**Strain wave gear reducer for small robot arms**

**Who and why**
- We build light robot arms for laboratories and small workshops and sell them through dealers.
- The dealer changes a worn joint on site, so the reducer must arrive closed, greased and ready to bolt in.

**Performance**
- Nominal ratio 100. The exact value may differ by 2%, because the controller can be set to it.
- Output torque: 7.8 N m rated, 28 N m repeated peak, 54 N m momentary.
- Input speed: 3,500 rpm mean, 8,500 rpm peak.
- Tilting moment on the output: 74 N m, with a side force of 1,480 N.
- Backlash at the output: 10 arcsec at most.

**Must fit**
- Arm housing: pilots 70 h7 and 74 h7; eight M3 bolts right through, evenly spaced on a 64 mm circle.
- Next link: pilot 36 h7, 2.5 mm high. Eight M3 bolts screw into the reducer on a 44 mm circle, in four pairs 90° apart, 30° within a pair.
- All these bolts are class 12.9, tightened to 1.5 N m.
- Input: solid 6 h6 shaft standing out 15 mm, with a flat 10.5 mm long and 0.5 mm deep for a coupling.
- The arm's servo gives 0.16 N m continuously and 0.48 N m at peak. Motor, brake, encoder and cables stay outside.

**Limits**
- Body at most 40 mm long without the shaft, and nothing outside the 74 mm pilot.
- Mass at most 0.65 kg.
- Indoors, 0 to 40 °C, in any attitude, with no grease leaking out.
- Exchange with hex keys only; no internal adjustment by the dealer.

**Business**
- 2,000 units a year.
- Factory cost at most €200 a unit, bought parts included.

**Design reasoning**

Heights z run along the axis from the input-side mounting face.

**What the loads mean for a thin, flexing gear**

1. **Design for endurance.** The wall flexes twice per input turn. At 3,500 rpm that is 7,000 flexings a minute, or ten million in a day. Stresses at rated and peak torque must therefore stay under the endurance limit. The 54 N m case is a strength case: 54 / 0.01768 m = 3.05 kN round the tooth circle.

2. **Backlash cannot come from tolerances.** Ten arcsec at 17.7 mm radius is a flank gap of 0.9 µm. The teeth must be lightly preloaded.

**Fitting gear and bearing into 40 mm**

3. **A hat-shaped flexspline, held still.** Its rim turns outward to the arm's 64 mm bolt circle, and the toothed ring drives the smaller output pattern. A cup with a closed end would be bolted inside its 34 mm bore. Eight M3 on a 24 mm circle hold 8 × 2,500 N × 0.15 × 0.012 m = 36 N m there, short of 54, so the cup would need larger bolts or pins. The open hat also leaves room for the input bearing inside the tube.

4. **The main bearing surrounds the tube.** Placed behind the gear, its 15.1 mm would bring the body to about 50 mm. Nested, the body is 35.5 mm long. The round tube is 34.43 mm outside in a 36 mm bore, 0.78 mm clear all round.

5. **One crossed roller bearing.** Two ball bearings in the same width would sit about 7.5 mm apart. As a radial couple each would take 74 / 0.0075 = 9.9 kN, too much for rings so slim. The crossed rollers run on a 50 mm circle, 15 of each hand. The worst one takes 74,000 / (7.5 × 25 × 0.707) = 558 N from the moment and 1,480 / (7.5 × 0.707) = 279 N from the side force. The inner race bears on 2.5 mm of the roller's length, so contact pressure is 0.418 √(837 × 206,000 / (2.5 × 2)) = 2,450 MPa, against a usual static limit of 4,000. The cost aim decides that we buy this bearing complete, preloaded and drilled, instead of grinding races. Its outer ring is the 70 mm pilot.

**Teeth that mesh without play**

6. **200 teeth in 202.** With the flexspline held, the ratio is 202 / 2 = 101, in the same sense as the input. The module is 0.175. The cam lifts the wall 0.18 mm over the balls. On the long axis the teeth overlap by 0.22 mm; on the short axis their tips clear by 0.14 mm.

7. **Preload at the mouth.** The tube cones as it flexes and lifts 0.21 mm at its open end. The ring's pitch radius is 0.20 mm larger than the flexspline's, so the flanks press together only there.

8. **Thin wall, wide roots.** The tube is 0.22 mm thick and the diaphragm 0.20 mm. Bending stress grows with thickness, so the wall is kept thin. It still carries 54 N m in shear: 54,000 / (2π × 17.1² × 0.22) = 134 MPa, against a shear yield of about 600. Flexspline teeth are 0.21 mm thick in a 0.55 mm pitch, which leaves room for full round roots. The steel is 42CrMo4, tempered to 38 HRC and fine shot peened, because the roots carry the fatigue load.

**A cam that cannot float**

9. **Shaft and cam in one piece.** A cross-slide coupling would let the cam centre itself, but it adds loose pieces and cost. The solid cam is cheaper and needs a true chain of fits instead:
   - The input cover's skirt is bored N7 for the h5 bearing ring.
   - The circular spline's spigot is k5.
   - The output cover goes on last, by hand, so its skirt is H6 on h5. That leaves up to 0.027 mm of play, and its screws are tightened while the shaft turns.

10. **Input bearings.** A 698 is held both ways by shoulders and retaining rings, since the wave generator can thrust either way. A 695 floats at the far end against a wave washer. At 54 N m the input sees 54 / 101 = 0.53 N m before losses, or 0.9 at 60% efficiency.

**Closed before it reaches the dealer**

11. **Its own screws.** Four M3 screws in each cover keep the unit shut off the arm; their heads lie below the mounting faces. The arm's sixteen bolts carry the working load. At the output, the weaker face, friction holds 8 × 2,500 N × 0.15 × 0.022 m = 66 N m.

12. **Seals.** Lip seals close the shaft and the gap between the bearing rings. O-rings close both faces of the flexspline rim and of the circular spline. Nitrile suits 0 to 40 °C. The shaft lip runs at π × 0.008 × 8,500 / 60 = 3.6 m/s, so its track is hardened.

13. **Aluminium covers.** They hold about 37 cm³. Steel would add 37 × 5.15 = 190 g and bring about 0.52 kg to 0.71, over the limit. At 2,000 a year we turn them from bar: a casting would need tooling and still have every fit machined.

**Making**

- Flexspline: forged, roughed, finished inside, drilled, then toothed by ring broaches while the wall is thick enough to take the force. It is then turned thin with light cuts and peened. Our finest hob is module 0.3.
- Circular spline: 42CrMo4 tube, turned, drilled, notched, broached, its seats ground true to the teeth, blackened.
- Input shaft: 42CrMo4 bar, turned, flat milled, seal track hardened; journals and cam ground between the same centres.
- Covers: 6061-T6 bar, turned and milled. The input cover's skirt and bearing seat are finished in one chucking.
- Bought: crossed roller bearing, 25 × 34 × 6 flexible bearing, 698, 695, seals, O-rings, retaining rings, wave washer, dowels, screws.

**Assembly**

1. Press the main seal into the bearing, and two dowels into its inner ring. Lay in the O-ring and press the circular spline home, with an anvil under the inner ring so that no force crosses the rollers. Service screws hold it.
2. Press two dowels into the outer ring, lay in its O-ring and slide in the greased flexspline, still round. Its tips overlap the ring's by 0.04 mm and give by hand.
3. Fit the 698, its retaining ring and the O-ring in the input cover. Press the cover on and screw it down.
4. Press the flexible bearing and the 695 on the shaft. Push this group in from the output side, turning it, with the 698 backed by a sleeve. Check that both lobes mesh alike.
5. Remove the service screws. Fit the output cover with its washer and O-ring, and tighten crosswise to 1.1 N m with thread locker while turning the shaft.
6. Fit the shaft's retaining ring and seal, run in slowly and test.

In service the dealer removes the arm's bolts and changes the whole unit. No cables pass through it.

**Check against the brief**

- Ratio: met, 101, 1% off nominal.
- 7.8 and 28 N m: to be tested. The tooth roots' endurance at peak depends on the peening, so first samples run at peak torque.
- 54 N m: with no side force, the tube's shear and the bolted faces hold. The tube's buckling, and the output face's slip under torque and side force together, must be worked out; then the teeth and the combined load are to be tested.
- 74 N m with 1,480 N: the rollers hold by the sum above. At the output face the bolts press with 8 × 2,500 N / 990 mm² = 20 MPa and the moment relieves about 8. To be proved on the complete unit.
- 3,500 and 8,500 rpm: to be tested, above all the flexible bearing.
- Backlash: to be tested; splines are measured and paired.
- Servo torque: rated load needs 0.077 N m before losses and peak 0.28, so efficiency must reach 48% and 58%. To be tested.
- Interfaces: met. Pilots 70 and 74 h7, eight through holes on 64 mm; pilot 36 h7, 2.5 mm high, four pairs of M3 on 44 mm; shaft 6 h6, 15 mm out, flat 10.5 × 0.5 mm.
- Size: met, 74 mm across and 35.5 mm long.
- Mass: met, about 0.52 kg before grease.
- Leakage: to be tested.
- Exchange with hex keys: met, sixteen M3 bolts hold the unit and nothing inside needs setting.
- Cost: not costed; parts and work must be priced against the €200 before release. The bought bearing, bar-turned covers and one-piece cam serve it.
- Weak spots still open: the output cover's play, and 0.8 mm of metal between the circular spline's notches and its screw holes. The play can shift the cam 0.009 mm, nearly all of the 0.01 mm preload at the mouth, so the skirt needs a closer fit unless tightening proves to centre it. The thin metal's stress is to be calculated.

design.py (build123d, millimetres) builds the pieces and their assembly, and ends with product, the parts list, where each made piece names the folder of its shop programs.

FILE: design.py
"""Size 14 strain wave reducer: hat flexspline, solid input shaft, crossed roller output bearing.

Round pieces share one frame: z runs along the axis from the input cover's outer face to the output.
"""
from math import asin, cos, pi, radians, sin, sqrt, tan

from build123d import *


# Fits and edges. The cam cannot float, so every joint between its bearings and the circular spline is a close fit.
PILOT_PLAY = 0.02  # off the diameter of the host's h7 pilots and of the flexspline's rim
SKIRT_GRIP = 0.02  # the input cover's skirt is bored N7 for an h5 ring
CAP_PLAY = 0.01  # the output cover goes on last, by hand: its skirt is bored H6 for an h5 ring
JOURNAL_GRIP = 0.006  # k5 journals, cam and spigot
WAVE_GRIP = 0.01  # push fit of the flexible bearing in the flexspline
LEAD_IN = 0.4
EDGE = 0.2
TAP_D, TAP_PITCH, TAP_DRILL = 3, 0.5, 2.5
TAP_DEPTH, TAP_DRILL_DEPTH = 6.5, 7.5
DRILL_POINT, HOLE_CHAMFER = 140, 0.1
BOLT_HOLE_D, HOLE_MOUTH_D = 3.5, 3.8
DOWELS, DOWEL_D, DOWEL_LENGTH, DOWEL_HOLE_D = 2, 2, 12, 2.1  # a pair in each ring clocks its spline and cover
DOWEL_POCKET_DEPTH, DOWEL_ENTRY = 2.2, 1.7  # in each cover

FLEX_TEETH, RING_TEETH = 200, 202
RATIO = RING_TEETH / (RING_TEETH - FLEX_TEETH)  # 101 with the flexspline held; 100, reversed, with the ring held
WAVE = 0.18  # one module: over the balls the cam lifts the wall so far on its long axis, and drops it as far on the short one
MESH_LIFT = 0.2  # the tube cones and lifts 0.21 at its mouth, which preloads both flanks there: no backlash
FLEX_PITCH_R, FLEX_TOOTH = 17.48, 0.21  # thinner than its gap, for wide roots
RING_PITCH_R = FLEX_PITCH_R + MESH_LIFT
RING_TOOTH = 2 * pi * RING_PITCH_R / RING_TEETH - FLEX_TOOTH
# Both splines have the same double-arc flank over a full round root. At rated torque the teeth bear on the large
# arc only; the small arc keeps the tips clear as they enter and leave.
PRESSURE_ANGLE, FLANK_R, TIP_ARC_R = 25, 4, 0.25
ADDENDUM, TIP_ARC_START = 0.12, 0.065  # over the pitch circle
BROACH_STOCK = 0.05  # the broaches cut the tips too
FLEX_BLANK_R = FLEX_PITCH_R + ADDENDUM + BROACH_STOCK
RING_BLANK_R = RING_PITCH_R - ADDENDUM - BROACH_STOCK

# Fixed flange: pilots 70 h7 and 74 h7, eight holes for M3 on PCD 64
FLANGE_D, FLANGE_TOP = 74, 9
FLANGE_PCD, FLANGE_HOLES, FLANGE_START = 64, 8, 22.5
OUTER_D, OUTER_TOP = 70, 20.5
SCREWS, SCREW_START = 4, 45  # in each cover

# Flexspline: tempered to 38 HRC and fine shot peened, so that the tooth roots endure the peak torque
RIM_Z, RIM_TOP, RIM_BORE = 4, 6.4, 51
FLEX_BORE, FLEX_WALL, DIAPHRAGM, FLEX_KNEE_R = 34, 0.22, 0.2, 1
BAND_RUNOUT_Z, BAND_Z, FLEX_TOP = 18, 19.5, 27
MOUTH_LEAD, MOUTH_LEAD_LENGTH = 0.1, 0.3
FLEX_BORE_R = (FLEX_BORE - WAVE_GRIP) / 2
FLEX_RIM_R = (OUTER_D - SKIRT_GRIP - PILOT_PLAY) / 2
RIM_DOWEL_Z = RIM_Z - DOWEL_ENTRY

# Input cover
LAND_D, LAND_TOP, HUB_D, HUB_TOP, HUB_BORE = 48, 5, 31, 16, 16
BUTTON_SEAT_D, BUTTON_SEAT_DEPTH, BUTTON_LENGTH = 6.5, 1.8, 10

# Crossed roller bearing: the catalogue unit for size 14 hat gears, 38 x 70 x 15.1, bought preloaded and with its holes
RACE_D, RACE_Z, RACE_PRELOAD = 50, 11.5, 0.006
ROLLERS, ROLLER_D, ROLLER_LENGTH = 30, 4, 3.9
RACE_DEPTH = (ROLLER_D - RACE_PRELOAD) / sqrt(2)  # pitch circle to the apex of each vee
RELIEF_WIDTH, RELIEF_DEPTH = 1.1, 3  # grinding relief and grease channel, from the pitch circle
OUTER_BORE = 50.8
INNER_D, INNER_BORE, INNER_Z, INNER_TOP = 49, 36, 7, 21.5  # bore and far face
SPACER_D, SPACER_LENGTH, SADDLE_R, GREASE_HOLE_D = 3.7, 3, 2.1, 1  # too long to topple in the race
SPACER_WEB, SPACER_CIRCLE_R, SPACER_TILT = 1.05, 24.82, 3.4  # seated on both rollers, with about 0.5 of slack in the row

# Circular spline
SPLINE_D, SPLINE_TOP = 50, 27.5
SPIGOT_D, SPIGOT_BORE, SPIGOT_Z, TEETH_Z = 38, 36, 18.5, 20.5
NOTCH_WIDTH, NOTCH_DEPTH = 6.5, 3.5  # four notches, 6 wide where they meet the rim, reach past the cover's skirt
NOTCH_FLOOR_R, NOTCH_CORNER_R = 24.4, 1.1  # shallow, to leave solid metal round the screws
CLOSE_HOLE_D = 3.2  # ISO 273 fine for the four screws, which leaves a wall of 0.8 behind each notch
SPLINE_DOWEL_Z = SPLINE_TOP + DOWEL_ENTRY - DOWEL_LENGTH  # the dowels clock the spline before its spigot enters the ring

# Output face: pilot 36 h7, twelve places for M3 on PCD 44
CAP_D, CAP_Z, CAP_TOP = 54, 25, 33
PILOT_D, PILOT_TOP = 36, 35.5
DISH_D, DISH_Z, BOSS_D, BOSS_TOP = 32, 32, 18, 34.5  # both walls slope at 45 degrees
CAP_PCD, CAP_HOLES, CAP_START = 44, 12, 15
CAP_SEAT_D, CAP_SEAT_DEPTH, CAP_SCREW_LENGTH = 6, 3.2, 12

# Shaft bearings: bore, outside, width, over the inner ring, inside the outer ring
BEARING_698, BEARING_698_Z = (8, 19, 6, 11.5, 15.6), 7
BEARING_695, BEARING_695_Z = (5, 13, 4, 7.6, 10.2), 27.8
BEARING_698_TOP, BEARING_695_TOP = BEARING_698_Z + BEARING_698[2], BEARING_695_Z + BEARING_695[2]
SHAFT_GROOVE_D, SHAFT_GROOVE_WIDTH, SHAFT_CLIP_T = 7.6, 0.9, 0.8  # DIN 471, 8 mm
BORE_GROOVE_D, BORE_GROOVE_WIDTH, BORE_CLIP_T = 20, 1.1, 1  # DIN 472, 19 mm
WASHER_BORE, WASHER_D, WASHER_T, WASHER_GAP, WASHER_FREE = 10.4, 12.6, 0.15, 0.8, 1.3  # about 10 N
POCKET_Z = BEARING_695_TOP + WASHER_GAP
SUMP_D, SUMP_Z = 9, 33  # clears the shaft's end

# Input shaft: 6 h6 with a flat
SHAFT_D, SHAFT_Z = 6, -15
FLAT_LENGTH, FLAT_DEPTH, FLAT_RUNOUT_R = 10.5, 0.5, 2  # it faces the cam's long axis
CENTRE_D, CENTRE_ANGLE = 2.5, 60  # journals and cam are ground between these centres
SEAL_TRACK_D = 7.99  # 8 h8: the bearing slips over it
SHOULDER_D, WAIST_D, WAIST_Z, COLLAR_D = 10.5, 14, 15, 7
GUARD_D, GUARD_Z, GUARD_TOP, CAM_STOP_D = 30, 19, 19.8, 26.4  # the guard keeps the cage in
CAM_D, CAM_Z, CAM_WIDTH = 25, 20.7, 6  # seat of a 25 x 34 x 6 flexible bearing
CAM_LONG_R, CAM_SHORT_R = ((CAM_D + JOURNAL_GRIP) / 2 + lift for lift in (WAVE, -WAVE))  # its girth is the bearing's k5 seat
CAM_RELIEF_D, CAM_RELIEF_WIDTH, CAM_NOSE_D = 24.2, 0.9, 24  # run-out for the wheel, and the foot of the lead-in
BALL_Z, CAM_TOP = CAM_Z + CAM_WIDTH / 2, CAM_Z + CAM_WIDTH

# Flexible bearing
BALLS, BALL_D, THIN_RING = 23, 3.175, 0.85
BALL_CIRCLE_R = (CAM_D + FLEX_BORE) / 4
CAGE_T, CAGE_BACK, CAGE_TIP, CAGE_PLAY = 1.4, 3.4, 0.8, 0.2  # back and tips from the balls' plane

# Seals: bore, outside, width. O-rings: bore, cord, and the width, depth and outside diameter of their gland
MAIN_SEAL = (INNER_D, 58, 5)
SHAFT_SEAL = (BEARING_698[0], 18, 5)
MAIN_SEAL_Z, MAIN_SEAL_RIBS = OUTER_TOP - MAIN_SEAL[2], 12
SEAL_GRIP, LIP_GRIP = 0.1, 0.2  # on the diameter
SEAL_SEAT_R = 0.6
RIM_ORING = (53, 1.5, 2, 1.15, 56.5)
SPLINE_ORING = (36, 1, 1.5, 0.8, SPIGOT_D)  # centred by the gland's wall, clear of the tooth roots
GLAND_Z = SPIGOT_Z - SPLINE_ORING[3]

# Screw heads: diameter, height, key, socket depth
CAP_HEAD = (5.5, 3, 2.5, 1.65)  # ISO 4762 M3
BUTTON_HEAD = (5.7, 1.65, 2, 1.05)  # ISO 7380 M3

OUTPUT_ANGLE = -3.1
INPUT_ANGLE = OUTPUT_ANGLE * RATIO  # the cam's long axis lies where tooth and gap are in line


def polar(r, angle):
    return r * cos(radians(angle)), r * sin(radians(angle))


def pilot_r(d):
    return (d - PILOT_PLAY) / 2


def section(corners):
    """Half section to revolve. A corner is (r, z), or (r, z, c): a chamfer c, or a fillet if c is negative."""
    with BuildSketch(Plane.XZ, mode=Mode.PRIVATE) as sketch:
        with BuildLine():
            Polyline(*[corner[:2] for corner in corners], close=True)
        make_face()
        for r, z, c in (corner for corner in corners if len(corner) == 3):
            vertex = sketch.vertices().sort_by_distance((r, z, 0))[0]
            if c > 0:
                chamfer(vertex, c)
            else:
                fillet(vertex, -c)
    return sketch.sketch


def oring_groove(oring, face_z, way):
    """Section of a face groove that is sunk from face_z toward +z (way 1) or -z (way -1)."""
    _, _, width, depth, outside = oring
    r, floor = outside / 2 - width, face_z + way * depth
    return section([(r, face_z), (r + width, face_z), (r + width, floor), (r, floor)])


def blind_hole(d, depth, core=None):
    """A chamfered hole down from z = 0 to the drill's point; a tapped one goes on at its core's diameter and depth."""
    core_d, core_depth = core or (d, depth)
    step = [(d / 2, -depth), (core_d / 2, -depth)] if core else []
    point = core_d / 2 / tan(radians(DRILL_POINT / 2))
    with BuildPart(mode=Mode.PRIVATE) as hole:
        revolve(section([(0, 0), (d / 2 + HOLE_CHAMFER, 0), (d / 2, -HOLE_CHAMFER), *step,
                         (core_d / 2, -core_depth), (0, -core_depth - point)]), Axis.Z)
    return hole.part


def raceway(land_r, way):
    """Corners of a right-angled race with its relief, z rising; way is 1 in the outer ring and -1 in the inner."""
    apex = RACE_D / 2 + way * RACE_DEPTH
    mouth, half = abs(apex - land_r), RELIEF_WIDTH / 2
    neck, floor = apex - way * half, RACE_D / 2 + way * RELIEF_DEPTH
    return [(land_r, RACE_Z - mouth), (neck, RACE_Z - half), (floor, RACE_Z - half),
            (floor, RACE_Z + half), (neck, RACE_Z + half), (land_r, RACE_Z + mouth)]


def tooth_edges(teeth, pitch_r, thickness, way):
    """Edges round a wheel with a tooth on +x; the teeth point outward (way 1) or inward (way -1)."""
    slope = radians(PRESSURE_ANGLE)
    foot, blend = (asin(sin(slope) + height / FLANK_R) for height in (-ADDENDUM, TIP_ARC_START))
    tip = asin(sin(blend) + (ADDENDUM - TIP_ARC_START) / TIP_ARC_R)

    def along(start, radius, a, b):
        """Where an arc arrives as its pressure angle goes from a to b."""
        return start + Vector(way * (sin(b) - sin(a)), cos(b) - cos(a)) * radius

    pitch_point = Vector(pitch_r, thickness / 2)
    low, high = (along(pitch_point, FLANK_R, slope, angle) for angle in (foot, blend))
    corner = along(high, TIP_ARC_R, blend, tip)
    with BuildLine(mode=Mode.PRIVATE) as tooth:
        flank = ThreePointArc(low, pitch_point, high)
        TangentArc(high, corner, tangent=flank % 1)
        mirror(about=Plane.XZ)
        Line(corner, (corner.X, -corner.Y))
        TangentArc(low, Vector(low.X, -low.Y).rotate(Axis.Z, 360 / teeth), tangent=-(flank % 0))
    return [edge.rotate(Axis.Z, 360 * k / teeth) for k in range(teeth) for edge in tooth.edges()]


def flexspline_teeth():
    return Wire(tooth_edges(FLEX_TEETH, FLEX_PITCH_R, FLEX_TOOTH, 1))


def ring_teeth():
    """With a gap on +x."""
    return Wire(tooth_edges(RING_TEETH, RING_PITCH_R, RING_TOOTH, -1)).rotate(Axis.Z, 180 / RING_TEETH)


def host_bolt_places():
    """The eight open places of the output's bolt circle, in pairs between the four screws."""
    return [polar(CAP_PCD / 2, SCREW_START + 360 * k / CAP_HOLES) for k in range(CAP_HOLES) if k % (CAP_HOLES // SCREWS)]


def ball_centres():
    """Evenly spaced by the cage, on the oval path between the rings."""
    angles = [360 * k / BALLS for k in range(BALLS)]
    return [polar(BALL_CIRCLE_R + WAVE * cos(radians(2 * angle)), angle) for angle in angles]


# Made pieces

def make_input_cover():
    seal, seat, groove = SHAFT_SEAL[1] / 2, BEARING_698[1] / 2, BORE_GROOVE_D / 2
    skirt, groove_top = (OUTER_D - SKIRT_GRIP) / 2, BEARING_698_TOP + BORE_GROOVE_WIDTH
    pocket = blind_hole(DOWEL_HOLE_D, DOWEL_POCKET_DEPTH)
    with BuildPart() as cover:
        revolve(section([
            (seal, 0, LEAD_IN), (pilot_r(FLANGE_D), 0, LEAD_IN), (pilot_r(FLANGE_D), FLANGE_TOP, EDGE),
            (skirt, FLANGE_TOP, LEAD_IN), (skirt, RIM_Z), (LAND_D / 2, RIM_Z), (LAND_D / 2, LAND_TOP),
            (HUB_D / 2, LAND_TOP), (HUB_D / 2, HUB_TOP, LEAD_IN), (seat, HUB_TOP, LEAD_IN),
            (seat, groove_top), (groove, groove_top), (groove, BEARING_698_TOP), (seat, BEARING_698_TOP),
            (seat, BEARING_698_Z), (HUB_BORE / 2, BEARING_698_Z), (HUB_BORE / 2, SHAFT_SEAL[2]), (seal, SHAFT_SEAL[2]),
        ]), Axis.Z)
        revolve(oring_groove(RIM_ORING, RIM_Z, -1), Axis.Z, mode=Mode.SUBTRACT)
        with Locations((0, 0, RIM_Z)), PolarLocations(FLANGE_PCD / 2, DOWELS):
            add(pocket, mode=Mode.SUBTRACT)
        with Locations(Rot(180, 0, 0)):
            with PolarLocations(FLANGE_PCD / 2, FLANGE_HOLES, FLANGE_START):
                CounterSinkHole(BOLT_HOLE_D / 2, HOLE_MOUTH_D / 2, counter_sink_angle=90)
            with PolarLocations(FLANGE_PCD / 2, SCREWS, SCREW_START):
                CounterBoreHole(BOLT_HOLE_D / 2, BUTTON_SEAT_D / 2, BUTTON_SEAT_DEPTH)
    return cover.part


def make_flexspline():
    # The wave generator springs the toothed end oval by WAVE and into mesh; drawn round as it is made
    # The diaphragm lies flush with the rim's inner face, where a turning tool reaches it
    bore, tube, back = FLEX_BORE_R, FLEX_BORE_R + FLEX_WALL, RIM_TOP - DIAPHRAGM
    wheel = Face(flexspline_teeth())
    with BuildPart() as hat:
        revolve(section([
            (RIM_BORE / 2, RIM_Z, EDGE), (FLEX_RIM_R, RIM_Z, LEAD_IN), (FLEX_RIM_R, RIM_TOP, EDGE), (tube, RIM_TOP, -FLEX_KNEE_R),
            (tube, BAND_RUNOUT_Z), (FLEX_BLANK_R, BAND_Z), (FLEX_BLANK_R, FLEX_TOP, EDGE), (bore + MOUTH_LEAD, FLEX_TOP),
            (bore, FLEX_TOP - MOUTH_LEAD_LENGTH), (bore, back, -FLEX_KNEE_R - FLEX_WALL), (RIM_BORE / 2, back, -FLEX_KNEE_R),
        ]), Axis.Z)
        with PolarLocations(FLANGE_PCD / 2, FLANGE_HOLES, FLANGE_START):
            Hole(BOLT_HOLE_D / 2)
        with PolarLocations(FLANGE_PCD / 2, SCREWS, SCREW_START):
            Hole(BOLT_HOLE_D / 2)
        with PolarLocations(FLANGE_PCD / 2, DOWELS):
            Hole(DOWEL_HOLE_D / 2)
        with BuildSketch(Plane.XY.offset(BAND_RUNOUT_Z)):
            Circle(FLEX_BLANK_R + 1)
            add(wheel, mode=Mode.SUBTRACT)
        extrude(amount=FLEX_TOP, mode=Mode.SUBTRACT)
    return hat.part


def make_circular_spline():
    outside, spigot, relief, bore = SPLINE_D / 2, (SPIGOT_D + JOURNAL_GRIP) / 2, SPIGOT_BORE / 2, RING_BLANK_R
    opening = Face(ring_teeth())
    with BuildPart() as spline:
        revolve(section([
            (bore, TEETH_Z), (relief, TEETH_Z - (relief - bore)), (relief, SPIGOT_Z), (spigot, SPIGOT_Z, EDGE),
            (spigot, INNER_TOP), (outside, INNER_TOP, EDGE), (outside, SPLINE_TOP, LEAD_IN), (bore, SPLINE_TOP),
        ]), Axis.Z)
        with Locations(*host_bolt_places()):
            Hole(BOLT_HOLE_D / 2)
        with PolarLocations(CAP_PCD / 2, SCREWS, SCREW_START):
            Hole(CLOSE_HOLE_D / 2)
        with PolarLocations(CAP_PCD / 2, DOWELS):
            Hole(DOWEL_HOLE_D / 2)
        with BuildSketch(Plane.XY.offset(SPLINE_TOP)), PolarLocations(NOTCH_FLOOR_R, SCREWS, SCREW_START):
            RectangleRounded(NOTCH_WIDTH, NOTCH_WIDTH, NOTCH_CORNER_R, align=(Align.MIN, Align.CENTER))
        extrude(amount=-NOTCH_DEPTH, mode=Mode.SUBTRACT)
        extrude(opening, amount=SPLINE_TOP + 1, dir=(0, 0, 1), mode=Mode.SUBTRACT)
    return spline.part


def make_output_cover():
    seat, skirt, pilot = BEARING_695[1] / 2, (SPLINE_D + CAP_PLAY) / 2, pilot_r(PILOT_D)
    pocket = blind_hole(DOWEL_HOLE_D, DOWEL_POCKET_DEPTH)
    with BuildPart() as cover:
        revolve(section([
            (0, SUMP_Z), (SUMP_D / 2, SUMP_Z), (SUMP_D / 2, POCKET_Z), (seat, POCKET_Z), (seat, SPLINE_TOP, LEAD_IN),
            (skirt, SPLINE_TOP), (skirt, CAP_Z, LEAD_IN), (CAP_D / 2, CAP_Z, EDGE),
            (CAP_D / 2, CAP_TOP, LEAD_IN), (pilot, CAP_TOP), (pilot, PILOT_TOP, LEAD_IN), (DISH_D / 2, PILOT_TOP),
            (DISH_D / 2 - (PILOT_TOP - DISH_Z), DISH_Z), (BOSS_D / 2, DISH_Z),
            (BOSS_D / 2 - (BOSS_TOP - DISH_Z), BOSS_TOP), (0, BOSS_TOP),
        ]), Axis.Z)
        revolve(oring_groove(SPLINE_ORING, SPLINE_TOP, 1), Axis.Z, mode=Mode.SUBTRACT)
        with Locations((0, 0, SPLINE_TOP)), PolarLocations(CAP_PCD / 2, DOWELS):
            add(pocket, rotation=(180, 0, 0), mode=Mode.SUBTRACT)
        with Locations((0, 0, CAP_TOP)):
            with PolarLocations(CAP_PCD / 2, CAP_HOLES, CAP_START):
                CounterSinkHole(BOLT_HOLE_D / 2, HOLE_MOUTH_D / 2, counter_sink_angle=90)
            with PolarLocations(CAP_PCD / 2, SCREWS, SCREW_START):
                CounterSinkHole(CAP_SEAT_D / 2, CAP_SEAT_D / 2 + EDGE, CAP_SEAT_DEPTH, 90)
    return cover.part


def make_input_shaft():
    """Shaft and wave generator cam in one piece; the cam's long axis lies on x."""
    track, journal, stub = SEAL_TRACK_D / 2, (BEARING_698[0] + JOURNAL_GRIP) / 2, (BEARING_695[0] + JOURNAL_GRIP) / 2
    groove, groove_z = SHAFT_GROOVE_D / 2, BEARING_698_Z - SHAFT_GROOVE_WIDTH
    stop, relief, relief_top, nose = CAM_STOP_D / 2, CAM_RELIEF_D / 2, CAM_Z + CAM_RELIEF_WIDTH, CAM_NOSE_D / 2
    centre = CENTRE_D / 2 / tan(radians(CENTRE_ANGLE / 2))
    with BuildPart() as shaft:
        revolve(section([
            (0, SHAFT_Z + centre), (CENTRE_D / 2, SHAFT_Z), (SHAFT_D / 2, SHAFT_Z, LEAD_IN), (SHAFT_D / 2, 0, -LEAD_IN),
            (track, 0, LEAD_IN), (track, groove_z), (groove, groove_z), (groove, BEARING_698_Z), (journal, BEARING_698_Z),
            (journal, BEARING_698_TOP), (SHOULDER_D / 2, BEARING_698_TOP, EDGE), (SHOULDER_D / 2, WAIST_Z, -LEAD_IN),
            (WAIST_D / 2, WAIST_Z, LEAD_IN), (WAIST_D / 2, GUARD_Z, -1), (GUARD_D / 2, GUARD_Z), (GUARD_D / 2, GUARD_TOP),
            (stop, GUARD_TOP), (stop, CAM_Z), (relief, CAM_Z), (relief, relief_top), (stop, relief_top),
            (stop, CAM_TOP - (stop - nose)), (nose, CAM_TOP), (COLLAR_D / 2, CAM_TOP), (COLLAR_D / 2, BEARING_695_Z),
            (stub, BEARING_695_Z), (stub, BEARING_695_TOP, LEAD_IN), (CENTRE_D / 2, BEARING_695_TOP), (0, BEARING_695_TOP - centre),
        ]), Axis.Z)
        with BuildSketch(Plane.XY.offset(CAM_Z)):
            Circle(GUARD_D / 2)
            Ellipse(CAM_LONG_R, CAM_SHORT_R, mode=Mode.SUBTRACT)
        extrude(amount=CAM_WIDTH, mode=Mode.SUBTRACT)
        with BuildSketch(Plane.XZ), Locations((SHAFT_D / 2 - FLAT_DEPTH, SHAFT_Z + FLAT_LENGTH + FLAT_RUNOUT_R)):
            RectangleRounded(SHAFT_D, 2 * FLAT_LENGTH, FLAT_RUNOUT_R, align=(Align.MIN, Align.MAX))
        extrude(amount=SHAFT_D, both=True, mode=Mode.SUBTRACT)
    return shaft.part


# Bought pieces

def make_outer_ring():
    # Its loading plug, which the bearing's maker pins in and grinds with the race, is drawn as one with it
    bore, outside, seat = OUTER_BORE / 2, OUTER_D / 2, MAIN_SEAL[1] / 2
    tapped, reamed = blind_hole(TAP_D, TAP_DEPTH, (TAP_DRILL, TAP_DRILL_DEPTH)), blind_hole(DOWEL_D, RIM_DOWEL_Z + DOWEL_LENGTH - RIM_TOP)
    with BuildPart() as ring:
        revolve(section([
            (bore, RIM_TOP, EDGE), *raceway(bore, 1), (bore, MAIN_SEAL_Z, EDGE), (seat, MAIN_SEAL_Z, -SEAL_SEAT_R),
            (seat, OUTER_TOP, LEAD_IN), (outside, OUTER_TOP, LEAD_IN), (outside, RIM_TOP, LEAD_IN),
        ]), Axis.Z)
        revolve(oring_groove(RIM_ORING, RIM_TOP, 1), Axis.Z, mode=Mode.SUBTRACT)
        with Locations((0, 0, OUTER_TOP)), PolarLocations(FLANGE_PCD / 2, FLANGE_HOLES, FLANGE_START):
            CounterSinkHole(BOLT_HOLE_D / 2, HOLE_MOUTH_D / 2, counter_sink_angle=90)
        with Locations((0, 0, RIM_TOP)):
            with PolarLocations(FLANGE_PCD / 2, SCREWS, SCREW_START):
                add(tapped, rotation=(180, 0, 0), mode=Mode.SUBTRACT)
            with PolarLocations(FLANGE_PCD / 2, DOWELS):
                add(reamed, rotation=(180, 0, 0), mode=Mode.SUBTRACT)
    return ring.part


def make_inner_ring():
    bore, outside, seat = INNER_BORE / 2, INNER_D / 2, SPIGOT_D / 2
    tapped, reamed = blind_hole(TAP_D, TAP_DEPTH, (TAP_DRILL, TAP_DRILL_DEPTH)), blind_hole(DOWEL_D, INNER_TOP - SPLINE_DOWEL_Z)
    with BuildPart() as ring:
        revolve(section([
            (bore, INNER_Z, LEAD_IN), (outside, INNER_Z, LEAD_IN), *raceway(outside, -1), (outside, INNER_TOP, LEAD_IN),
            (seat, INNER_TOP, LEAD_IN), (seat, GLAND_Z), (bore, GLAND_Z),
        ]), Axis.Z)
        with Locations((0, 0, INNER_TOP)):
            with PolarLocations(CAP_PCD / 2, CAP_HOLES, CAP_START):
                add(tapped, mode=Mode.SUBTRACT)
            with PolarLocations(CAP_PCD / 2, DOWELS):
                add(reamed, mode=Mode.SUBTRACT)
    return ring.part


def make_roller_spacer():
    """Travels along its z, with a saddle for each of two crossed rollers."""
    saddle_z = SPACER_WEB / 2 + SADDLE_R
    with BuildPart() as spacer:
        Cylinder(SPACER_D / 2, SPACER_LENGTH)
        with Locations(Location((0, 0, saddle_z), (0, 90, 0)), Location((0, 0, -saddle_z), (90, 0, 0))):
            Cylinder(SADDLE_R, 2 * SPACER_D, mode=Mode.SUBTRACT)
        Hole(GREASE_HOLE_D / 2)
    return spacer.part


def make_roller():
    with BuildPart() as roller:
        Cylinder(ROLLER_D / 2, ROLLER_LENGTH)
        chamfer(roller.edges().filter_by(GeomType.CIRCLE), EDGE)
    return roller.part


def wave_ring(bore_r, edge):
    """A ring of the flexible bearing, sprung oval as it sits on the cam; the balls' plane is z = 0."""
    with BuildPart() as ring:
        with BuildSketch(Plane.XZ):
            with Locations((bore_r + WAVE, 0)):
                RectangleRounded(THIN_RING, CAM_WIDTH, edge, align=(Align.MIN, Align.CENTER))
            with Locations((BALL_CIRCLE_R + WAVE, 0)):
                Circle(BALL_D / 2, mode=Mode.SUBTRACT)
        sweep(path=Edge.make_ellipse(BALL_CIRCLE_R + WAVE, BALL_CIRCLE_R - WAVE))
    return ring.part


def make_wave_inner_ring():
    return wave_ring(CAM_D / 2, EDGE)


def make_wave_outer_ring():
    return wave_ring(FLEX_BORE / 2 - THIN_RING, LEAD_IN)


def make_wave_ball():
    with BuildPart() as ball:
        Sphere(BALL_D / 2)
    return ball.part


def make_wave_cage():
    """Round and clear of both rings; the balls ride in and out in its radial pockets."""
    with BuildPart() as cage:
        with BuildSketch(Plane.XY.offset(-CAGE_BACK)):
            Circle(BALL_CIRCLE_R + CAGE_T / 2)
            Circle(BALL_CIRCLE_R - CAGE_T / 2, mode=Mode.SUBTRACT)
        extrude(amount=CAGE_BACK + CAGE_TIP)
        with PolarLocations(BALL_CIRCLE_R, BALLS):
            Cylinder((BALL_D + CAGE_PLAY) / 2, 2 * CAGE_T, rotation=(0, 90, 0), mode=Mode.SUBTRACT)
    return cage.part


def make_bearing_inner(size):
    bore, _, width, over, inside = size
    with BuildPart() as ring:
        revolve(section([(bore / 2, 0, EDGE), (over / 2, 0), (over / 2, width), (bore / 2, width, EDGE)]), Axis.Z)
        with Locations((0, 0, width / 2)):
            Torus((over + inside) / 4, width / 4 + 0.02, mode=Mode.SUBTRACT)
    return ring.part


def make_bearing_outer(size):
    # With its balls and sunk shields as one
    _, outside, width, over, inside = size
    lip, sunk = over / 2 + 0.05, 0.3
    with BuildPart() as ring:
        revolve(section([(lip, sunk), (inside / 2, sunk), (inside / 2, 0), (outside / 2, 0, EDGE), (outside / 2, width, EDGE),
                         (inside / 2, width), (inside / 2, width - sunk), (lip, width - sunk)]), Axis.Z)
        with Locations((0, 0, width / 2)):
            Torus((over + inside) / 4, width / 4)
    return ring.part


def make_shaft_circlip():
    with BuildPart() as clip:
        with BuildSketch():
            with Locations((-0.3, 0)):
                Circle(SHAFT_GROOVE_D / 2 + 1.2)
            with Locations((5.3, 1.6), (5.3, -1.6)):
                RectangleRounded(2.8, 2.4, 1)
                Circle(0.6, mode=Mode.SUBTRACT)
            Circle(SHAFT_GROOVE_D / 2, mode=Mode.SUBTRACT)
            Rectangle(SHAFT_GROOVE_D, 1, align=(Align.MIN, Align.CENTER), mode=Mode.SUBTRACT)
        extrude(amount=SHAFT_CLIP_T)
    return clip.part


def make_bore_circlip():
    with BuildPart() as clip:
        with BuildSketch():
            Circle(BORE_GROOVE_D / 2)
            with Locations((0.5, 0)):
                Circle(BORE_GROOVE_D / 2 - 1.7, mode=Mode.SUBTRACT)
            Rectangle(BORE_GROOVE_D, 6, align=(Align.MIN, Align.CENTER), mode=Mode.SUBTRACT)
            with Locations(polar(7.7, 28), polar(7.7, -28)):
                Circle(1.8)
                Circle(1, mode=Mode.SUBTRACT)
        extrude(amount=BORE_CLIP_T)
    return clip.part


def make_wave_washer():
    """Three waves, at the free height."""
    rise = (WASHER_FREE - WASHER_T) / 2
    rims = [Edge.make_spline([Vector(*polar(d / 2, a), rise * (1 - cos(radians(3 * a)))) for a in range(0, 360, 15)], periodic=True)
            for d in (WASHER_BORE, WASHER_D)]
    with BuildPart() as washer:
        add(Solid.extrude(Face.make_surface_from_curves(*rims), (0, 0, WASHER_T)))
    return washer.part


def make_lip_seal(size, ribs=0):
    """Its back lies on z = 0; the lip and its garter spring face the grease."""
    bore, outside, width = size
    shaft, case = bore / 2, (outside + SEAL_GRIP) / 2
    with BuildPart() as seal:
        revolve(section([
            (shaft + 0.3, 0), (shaft + 1.3, 0), (shaft + 1.5, 0.3), (case - 1.3, 0.3), (case - 1.1, 0), (case, 0, EDGE),
            (case, width, LEAD_IN), (case - 1, width), (case - 1, 1.3), (shaft + 1.2, 1.3), (shaft + 1.2, width - 0.6),
            (shaft + 0.5, width - 0.6), (shaft - LIP_GRIP / 2, width - 1.4), (shaft + 0.5, 1.5),
        ]), Axis.Z)
        with Locations((0, 0, width - 1.6)):
            Torus(shaft + 1.5, 0.5)
        if ribs:
            with PolarLocations((shaft + case) / 2, ribs):
                Box(3, 0.5, 0.5, align=(Align.CENTER, Align.CENTER, Align.MIN))
    return seal.part


def make_oring(oring):
    bore, cord, *_ = oring
    with BuildPart() as ring:
        Torus((bore + cord) / 2, cord / 2)
    return ring.part


def make_dowel():
    with BuildPart() as pin:
        Cylinder(DOWEL_D / 2, DOWEL_LENGTH, align=(Align.CENTER, Align.CENTER, Align.MIN))
        chamfer(pin.edges().filter_by(GeomType.CIRCLE), EDGE)
    return pin.part


def make_screw(head, length, crown):
    d, height, key, socket = head
    with BuildPart() as screw:
        revolve(section([(0, -length), (TAP_D / 2, -length, LEAD_IN), (TAP_D / 2, 0), (d / 2, 0),
                         (d / 2, height, -crown), (0, height)]), Axis.Z)
        with BuildSketch(Plane.XY.offset(height)):
            RegularPolygon(key / 2, 6, major_radius=False)
        extrude(amount=-socket, mode=Mode.SUBTRACT)
    return screw.part


def copies(name, count):
    return [f"{name}-{k + 1}" for k in range(count)]


def on_axis(z):
    """A station on the axis, in the product's frame."""
    return [0, -z, FLANGE_D / 2]


def tapped_holes(pcd, count, start, face_z, way):
    places = [polar(pcd / 2, start + 360 * k / count) for k in range(count)]
    return [{"male": False, "d": TAP_D, "pitch": TAP_PITCH, "from": [*at, face_z], "to": [*at, face_z + way * TAP_DEPTH]}
            for at in places]


if __name__ == "__main__":
    fixed = Location(on_axis(0), (90, 0, 0))
    output = fixed * Rot(0, 0, OUTPUT_ANGLE)
    shaft = fixed * Rot(0, 0, INPUT_ANGLE)
    ball_plane = Pos(0, 0, BALL_Z)
    roller_pitch = 360 / ROLLERS
    roller_places = [fixed * Rot(0, 0, -roller_pitch * k) * Pos(RACE_D / 2, 0, RACE_Z) * Rot(0, 45 * (-1) ** k, 0) for k in range(ROLLERS)]
    spacer_places = [fixed * Rot(0, 0, -roller_pitch * (k + 0.5)) * Pos(SPACER_CIRCLE_R, 0, RACE_Z)
                     * Rot(-SPACER_TILT * (-1) ** k, 45 * (-1) ** k, 0) * Rot(90, 0, 0) for k in range(ROLLERS)]
    dowel_places = [*(fixed * Pos(0, 0, RIM_DOWEL_Z) * at for at in PolarLocations(FLANGE_PCD / 2, DOWELS)),
                    *(output * Pos(0, 0, SPLINE_DOWEL_Z) * at for at in PolarLocations(CAP_PCD / 2, DOWELS))]
    input_seats = [fixed * Pos(0, 0, BUTTON_SEAT_DEPTH) * at * Rot(180, 0, 0) for at in PolarLocations(FLANGE_PCD / 2, SCREWS, SCREW_START)]
    output_seats = [output * Pos(0, 0, CAP_TOP - CAP_SEAT_DEPTH) * at for at in PolarLocations(CAP_PCD / 2, SCREWS, SCREW_START)]
    roller, spacer, ball, dowel = make_roller(), make_roller_spacer(), make_wave_ball(), make_dowel()
    rim_oring, spline_oring = make_oring(RIM_ORING), make_oring(SPLINE_ORING)
    input_screw = make_screw(BUTTON_HEAD, BUTTON_LENGTH, crown=1.5)
    output_screw = make_screw(CAP_HEAD, CAP_SCREW_LENGTH, crown=0.4)

    assembly = Compound(children=[
        fixed * make_outer_ring(),  # Outer ring-1
        *[place * dowel for place in dowel_places],  # Dowel
        fixed * Pos(0, 0, OUTER_TOP) * Rot(180, 0, 0) * make_lip_seal(MAIN_SEAL, MAIN_SEAL_RIBS),  # Main seal-1
        fixed * make_flexspline(),  # Flexspline-1
        fixed * Pos(0, 0, RIM_TOP + RIM_ORING[3] / 2) * rim_oring,  # Rim O-ring-1
        fixed * Pos(0, 0, RIM_Z - RIM_ORING[3] / 2) * rim_oring,  # Rim O-ring-2
        fixed * make_input_cover(),  # Input cover-1
        *[seat * input_screw for seat in input_seats],  # Input screw
        fixed * make_lip_seal(SHAFT_SEAL),  # Shaft seal-1
        fixed * Pos(0, 0, BEARING_698_Z) * make_bearing_outer(BEARING_698),  # Input bearing outer-1
        fixed * Pos(0, 0, BEARING_698_TOP) * make_bore_circlip(),  # Bore circlip-1
        *[place * roller for place in roller_places],  # Roller
        *[place * spacer for place in spacer_places],  # Roller spacer
        output * make_inner_ring(),  # Inner ring-1
        output * Pos(0, 0, SPIGOT_Z - SPLINE_ORING[3] / 2) * spline_oring,  # Spline O-ring-1
        output * make_circular_spline(),  # Circular spline-1
        output * Pos(0, 0, SPLINE_TOP + SPLINE_ORING[3] / 2) * spline_oring,  # Spline O-ring-2
        output * make_output_cover(),  # Output cover-1
        *[seat * output_screw for seat in output_seats],  # Output screw
        output * Pos(0, 0, BEARING_695_Z) * make_bearing_outer(BEARING_695),  # End bearing outer-1
        output * Pos(0, 0, BEARING_695_TOP - (WASHER_FREE - WASHER_GAP) / 2) * make_wave_washer(),  # Wave washer-1
        shaft * make_input_shaft(),  # Input shaft-1
        shaft * Pos(0, 0, BEARING_698_Z) * make_bearing_inner(BEARING_698),  # Input bearing inner-1
        shaft * Pos(0, 0, BEARING_695_Z) * make_bearing_inner(BEARING_695),  # End bearing inner-1
        shaft * Pos(0, 0, BEARING_698_Z - SHAFT_CLIP_T) * make_shaft_circlip(),  # Shaft circlip-1
        shaft * ball_plane * make_wave_inner_ring(),  # Wave bearing inner-1
        *[shaft * ball_plane * Pos(*centre) * ball for centre in ball_centres()],  # Wave bearing ball
        shaft * ball_plane * make_wave_cage(),  # Wave bearing cage-1
        shaft * ball_plane * make_wave_outer_ring(),  # Wave bearing outer-1
    ])

    FRONT, BACK = [0, -1, 0], [0, 1, 0]  # the output side and the input side
    rollers, spacers, balls = copies("Roller", ROLLERS), copies("Roller spacer", ROLLERS), copies("Wave bearing ball", BALLS)
    dowels = copies("Dowel", 2 * DOWELS)
    rim_dowels, spline_dowels = dowels[:DOWELS], dowels[DOWELS:]
    orbit = (1 - ROLLER_D / sqrt(2) / RACE_D) / 2  # turns of the row of rollers, and of each roller, to one of the output
    spin = orbit * (RACE_D + ROLLER_D / sqrt(2)) / ROLLER_D
    main_bearing = "crossed roller bearing SHF-14, 38 x 70 x 15.1"
    wave_bearing = "flexible ball bearing 25 x 34 x 6"

    product = {
        "name": "Strain wave reducer, size 14, ratio 100, with input shaft",
        "yearly": 2000,
        "pieces": {
            "Input cover": {"folder": "input_cover", "material": "aluminium 6061-T6", "finish": "aluminium"},
            "Output cover": {"folder": "output_cover", "material": "aluminium 6061-T6", "finish": "aluminium"},
            "Flexspline": {"folder": "flexspline", "material": "alloy steel 42CrMo4", "finish": "steel"},
            "Circular spline": {"folder": "circular_spline", "material": "alloy steel 42CrMo4", "finish": "blackened steel"},
            "Input shaft": {"folder": "input_shaft", "material": "alloy steel 42CrMo4", "finish": "steel"},
            "Outer ring": {"bought": main_bearing, "material": "bearing steel 100Cr6", "finish": "steel", "grams": 155,
                           "threads": tapped_holes(FLANGE_PCD, SCREWS, SCREW_START, RIM_TOP, 1)},
            "Inner ring": {"bought": main_bearing, "material": "bearing steel 100Cr6", "finish": "steel", "grams": 83,
                           "threads": tapped_holes(CAP_PCD, CAP_HOLES, CAP_START, INNER_TOP, -1)},
            "Roller": {"bought": main_bearing, "material": "bearing steel 100Cr6", "finish": "steel", "grams": 0.38},
            "Roller spacer": {"bought": main_bearing, "material": "acetal (POM)", "finish": "white plastic", "grams": 0.02},
            "Wave bearing inner": {"bought": wave_bearing, "material": "bearing steel 100Cr6", "finish": "steel", "grams": 3.1},
            "Wave bearing outer": {"bought": wave_bearing, "material": "bearing steel 100Cr6", "finish": "steel", "grams": 3.9, "flexible": True},
            "Wave bearing ball": {"bought": wave_bearing, "material": "bearing steel 100Cr6", "finish": "chrome", "grams": 0.13},
            "Wave bearing cage": {"bought": wave_bearing, "material": "PA6", "finish": "#d8c9a0 plastic", "grams": 0.4},
            "Input bearing inner": {"bought": "BEARING 698"},
            "Input bearing outer": {"bought": "BEARING 698"},
            "End bearing inner": {"bought": "BEARING 695"},
            "End bearing outer": {"bought": "BEARING 695"},
            "Shaft circlip": {"bought": "circlip DIN 471 8 x 0.8", "material": "spring steel", "finish": "blackened steel", "grams": 0.2, "flexible": True},
            "Bore circlip": {"bought": "circlip DIN 472 19 x 1", "material": "spring steel", "finish": "blackened steel", "grams": 0.8, "flexible": True},
            "Wave washer": {"bought": "wave washer 10.4 x 12.6 x 0.15, free height 1.3", "material": "spring steel", "finish": "blackened steel", "grams": 0.05, "flexible": True},
            "Main seal": {"bought": "rotary lip seal 49 x 58 x 5, NBR on a steel case", "material": "rubber NBR", "finish": "black rubber", "grams": 7},
            "Shaft seal": {"bought": "rotary lip seal 8 x 18 x 5, NBR on a steel case", "material": "rubber NBR", "finish": "black rubber", "grams": 2},
            "Rim O-ring": {"bought": "ORING 53x1.5", "material": "rubber NBR"},
            "Spline O-ring": {"bought": "ORING 36x1", "material": "rubber NBR"},
            "Dowel": {"bought": f"ISO2338 {DOWEL_D}x{DOWEL_LENGTH}"},
            # The screws are tightened to 1.1 N m with thread locker, which like the grease is not listed
            "Input screw": {"bought": f"ISO7380 M3x{BUTTON_LENGTH}", "finish": "stainless steel"},
            "Output screw": {"bought": f"ISO4762 M3x{CAP_SCREW_LENGTH}", "finish": "stainless steel"},
        },
        "bodies": {
            "housing": ["Outer ring-1"],
            "output": ["Inner ring-1", "Spline O-ring-1", "Circular spline-1", "Spline O-ring-2", "Output cover-1",
                       *copies("Output screw", SCREWS), *spline_dowels, "End bearing outer-1", "Wave washer-1"],
            # The outer ring's oval turns with the cam while its metal stays with the flexspline, and the balls lag
            "wave generator": ["Input shaft-1", "Input bearing inner-1", "End bearing inner-1", "Shaft circlip-1",
                               "Wave bearing inner-1", "Wave bearing outer-1", "Wave bearing cage-1", *balls],
            "roller row": spacers,
            **{name.lower(): [name] for name in rollers},
        },
        "joints": [
            {"name": "input", "type": "hinge", "on": "housing", "moves": "wave generator", "at": on_axis(BEARING_698_Z), "axis": FRONT},
            {"name": "output", "type": "hinge", "on": "housing", "moves": "output", "at": on_axis(RACE_Z), "axis": FRONT},
            {"name": "roller row", "type": "hinge", "on": "housing", "moves": "roller row", "at": on_axis(RACE_Z), "axis": FRONT},
            # The rollers have no pins: they roll between races and spacers
            *[{"name": name.lower(), "type": "hinge", "on": "roller row", "moves": name.lower(), "at": list(place.position),
               "axis": list(place.z_axis.direction)} for name, place in zip(rollers, roller_places)],
        ],
        "couples": [
            # The cam carries the two zones of mesh round the held flexspline, and each turn moves the ring on by two teeth.
            {"follows": "output", "drive": "input", "ratio": 1 / RATIO, "between": ["Circular spline-1", "Flexspline-1"]},
            {"follows": "roller row", "drive": "output", "ratio": orbit, "between": ["Roller-1", "Outer ring-1"], "friction": True, "planet": True},
            *[{"follows": name.lower(), "drive": "output", "ratio": -spin, "between": [name, "Inner ring-1"], "friction": True, "planet": True}
              for name in rollers],
        ],
        "bends": [["Wave bearing outer-1", "Flexspline-1"]],  # ring and tube bend as one
        "joins": [
            *[[name, "Outer ring-1", "press"] for name in rim_dowels],
            *[[name, "Inner ring-1", "press"] for name in spline_dowels],
            ["Input cover-1", "Outer ring-1", "press"],  # these two only centre; the screws hold
            ["Circular spline-1", "Inner ring-1", "press"],
            ["Main seal-1", "Outer ring-1", "press"],
            ["Shaft seal-1", "Input cover-1", "press"],
            ["Wave bearing inner-1", "Input shaft-1", "press"],  # against its shoulder, with retaining compound
            ["Input bearing inner-1", "Input shaft-1", "press"],  # shoulder and circlip take the thrust
            ["End bearing inner-1", "Input shaft-1", "press"],  # the wave washer keeps it on its shoulder
            ["Bore circlip-1", "Input cover-1", "snap"],
            ["Shaft circlip-1", "Input shaft-1", "snap"],
        ],
        "order": [
            # The spline is pressed home while the inner ring's back is open to an anvil, so the rollers take no press force.
            {"put": ["Outer ring-1", "Inner ring-1", *rollers, *spacers]},
            {"put": ["Main seal-1"], "from": FRONT, "travel": 20},
            {"put": spline_dowels, "from": FRONT, "travel": 25},
            {"put": ["Spline O-ring-1"], "from": FRONT, "travel": 25},
            {"put": ["Circular spline-1"], "from": FRONT, "travel": 35},  # down its dowels; service screws hold it until its cover goes on
            {"put": rim_dowels, "from": BACK, "travel": 20},
            {"put": ["Rim O-ring-1"], "from": BACK, "travel": 15},  # grease keeps the O-rings and the washer in their seats
            {"put": ["Flexspline-1"], "from": BACK, "travel": 30},  # still limber, so its teeth slip into the ring by hand
            {"group": "input cover", "steps": [
                {"put": ["Input cover-1"]},
                {"put": ["Input bearing inner-1", "Input bearing outer-1"], "from": FRONT, "travel": 12},
                {"put": ["Bore circlip-1"], "from": FRONT, "travel": 16},
                {"put": ["Rim O-ring-2"], "from": FRONT, "travel": 16}]},
            {"put": ["@input cover"], "from": BACK, "travel": 30},  # down two guide pins in opposite bolt holes, with an anvil under the outer ring
            {"put": copies("Input screw", SCREWS), "from": BACK, "travel": 30},
            {"group": "wave generator", "steps": [
                {"put": ["Input shaft-1"]},
                {"put": ["Wave bearing inner-1", *balls, "Wave bearing cage-1", "Wave bearing outer-1"], "from": FRONT, "travel": 15},
                {"put": ["End bearing inner-1", "End bearing outer-1"], "from": FRONT, "travel": 22}]},
            # The wave generator goes in last of the three, turning, and lifts both lobes into mesh alike, in plain view.
            # The input bearing, backed by a sleeve on its inner ring, guides the shaft before the oval meets the mouth, and stops it.
            {"put": ["@wave generator"], "from": FRONT, "travel": 60},
            {"group": "output cover", "steps": [
                {"put": ["Output cover-1"]},
                {"put": ["Wave washer-1"], "from": BACK, "travel": 10},
                {"put": ["Spline O-ring-2"], "from": BACK, "travel": 6}]},
            {"put": ["@output cover"], "from": FRONT, "travel": 50},
            {"put": copies("Output screw", SCREWS), "from": FRONT, "travel": 70},  # crosswise, while the shaft is turned
            {"put": ["Shaft circlip-1"], "from": BACK, "travel": 35},
            {"put": ["Shaft seal-1"], "from": BACK, "travel": 45},
        ],
        "show": [
            {"move": {"input": 720}, "seconds": 2},
            {"move": {"input": 180 * RATIO}, "seconds": 3, "steady": True},
            {"move": {"input": 90 * RATIO}, "seconds": 1.5},
        ],
        # Sold without motor, brake, encoder or cables, so it lists no drives.
        "stands": False,
        "mounted": ["Outer ring-1"],
        "part_of": "robot joint",
        "tolerances": {  # 50 H6 on 50 h5, which centres the end bearing
            "Output cover": {"features": [{"at": [(SPLINE_D + CAP_PLAY) / 2, 0, CAP_Z + 1], "size": [-CAP_PLAY, 0.006]}]},
            "Circular spline": {"features": [{"at": [SPLINE_D / 2, 0, CAP_Z + 1], "size": "h5"}]},
        },
        "spec": {
            "size": [FLANGE_D, PILOT_TOP - SHAFT_Z, FLANGE_D],
            "grams": 560,
            "mates": [["Outer ring-1", f"PCD {FLANGE_PCD}"], ["Output cover-1", f"PCD {CAP_PCD}"]],
            "loads": [{"joint": "output", "newton_metres": 54},
                      {"on": "Output cover-1", "newtons": 1480, "way": [0, 0, -1], "at": on_axis(RACE_Z + 50)}],  # tilts with 74 N m
        },
    }
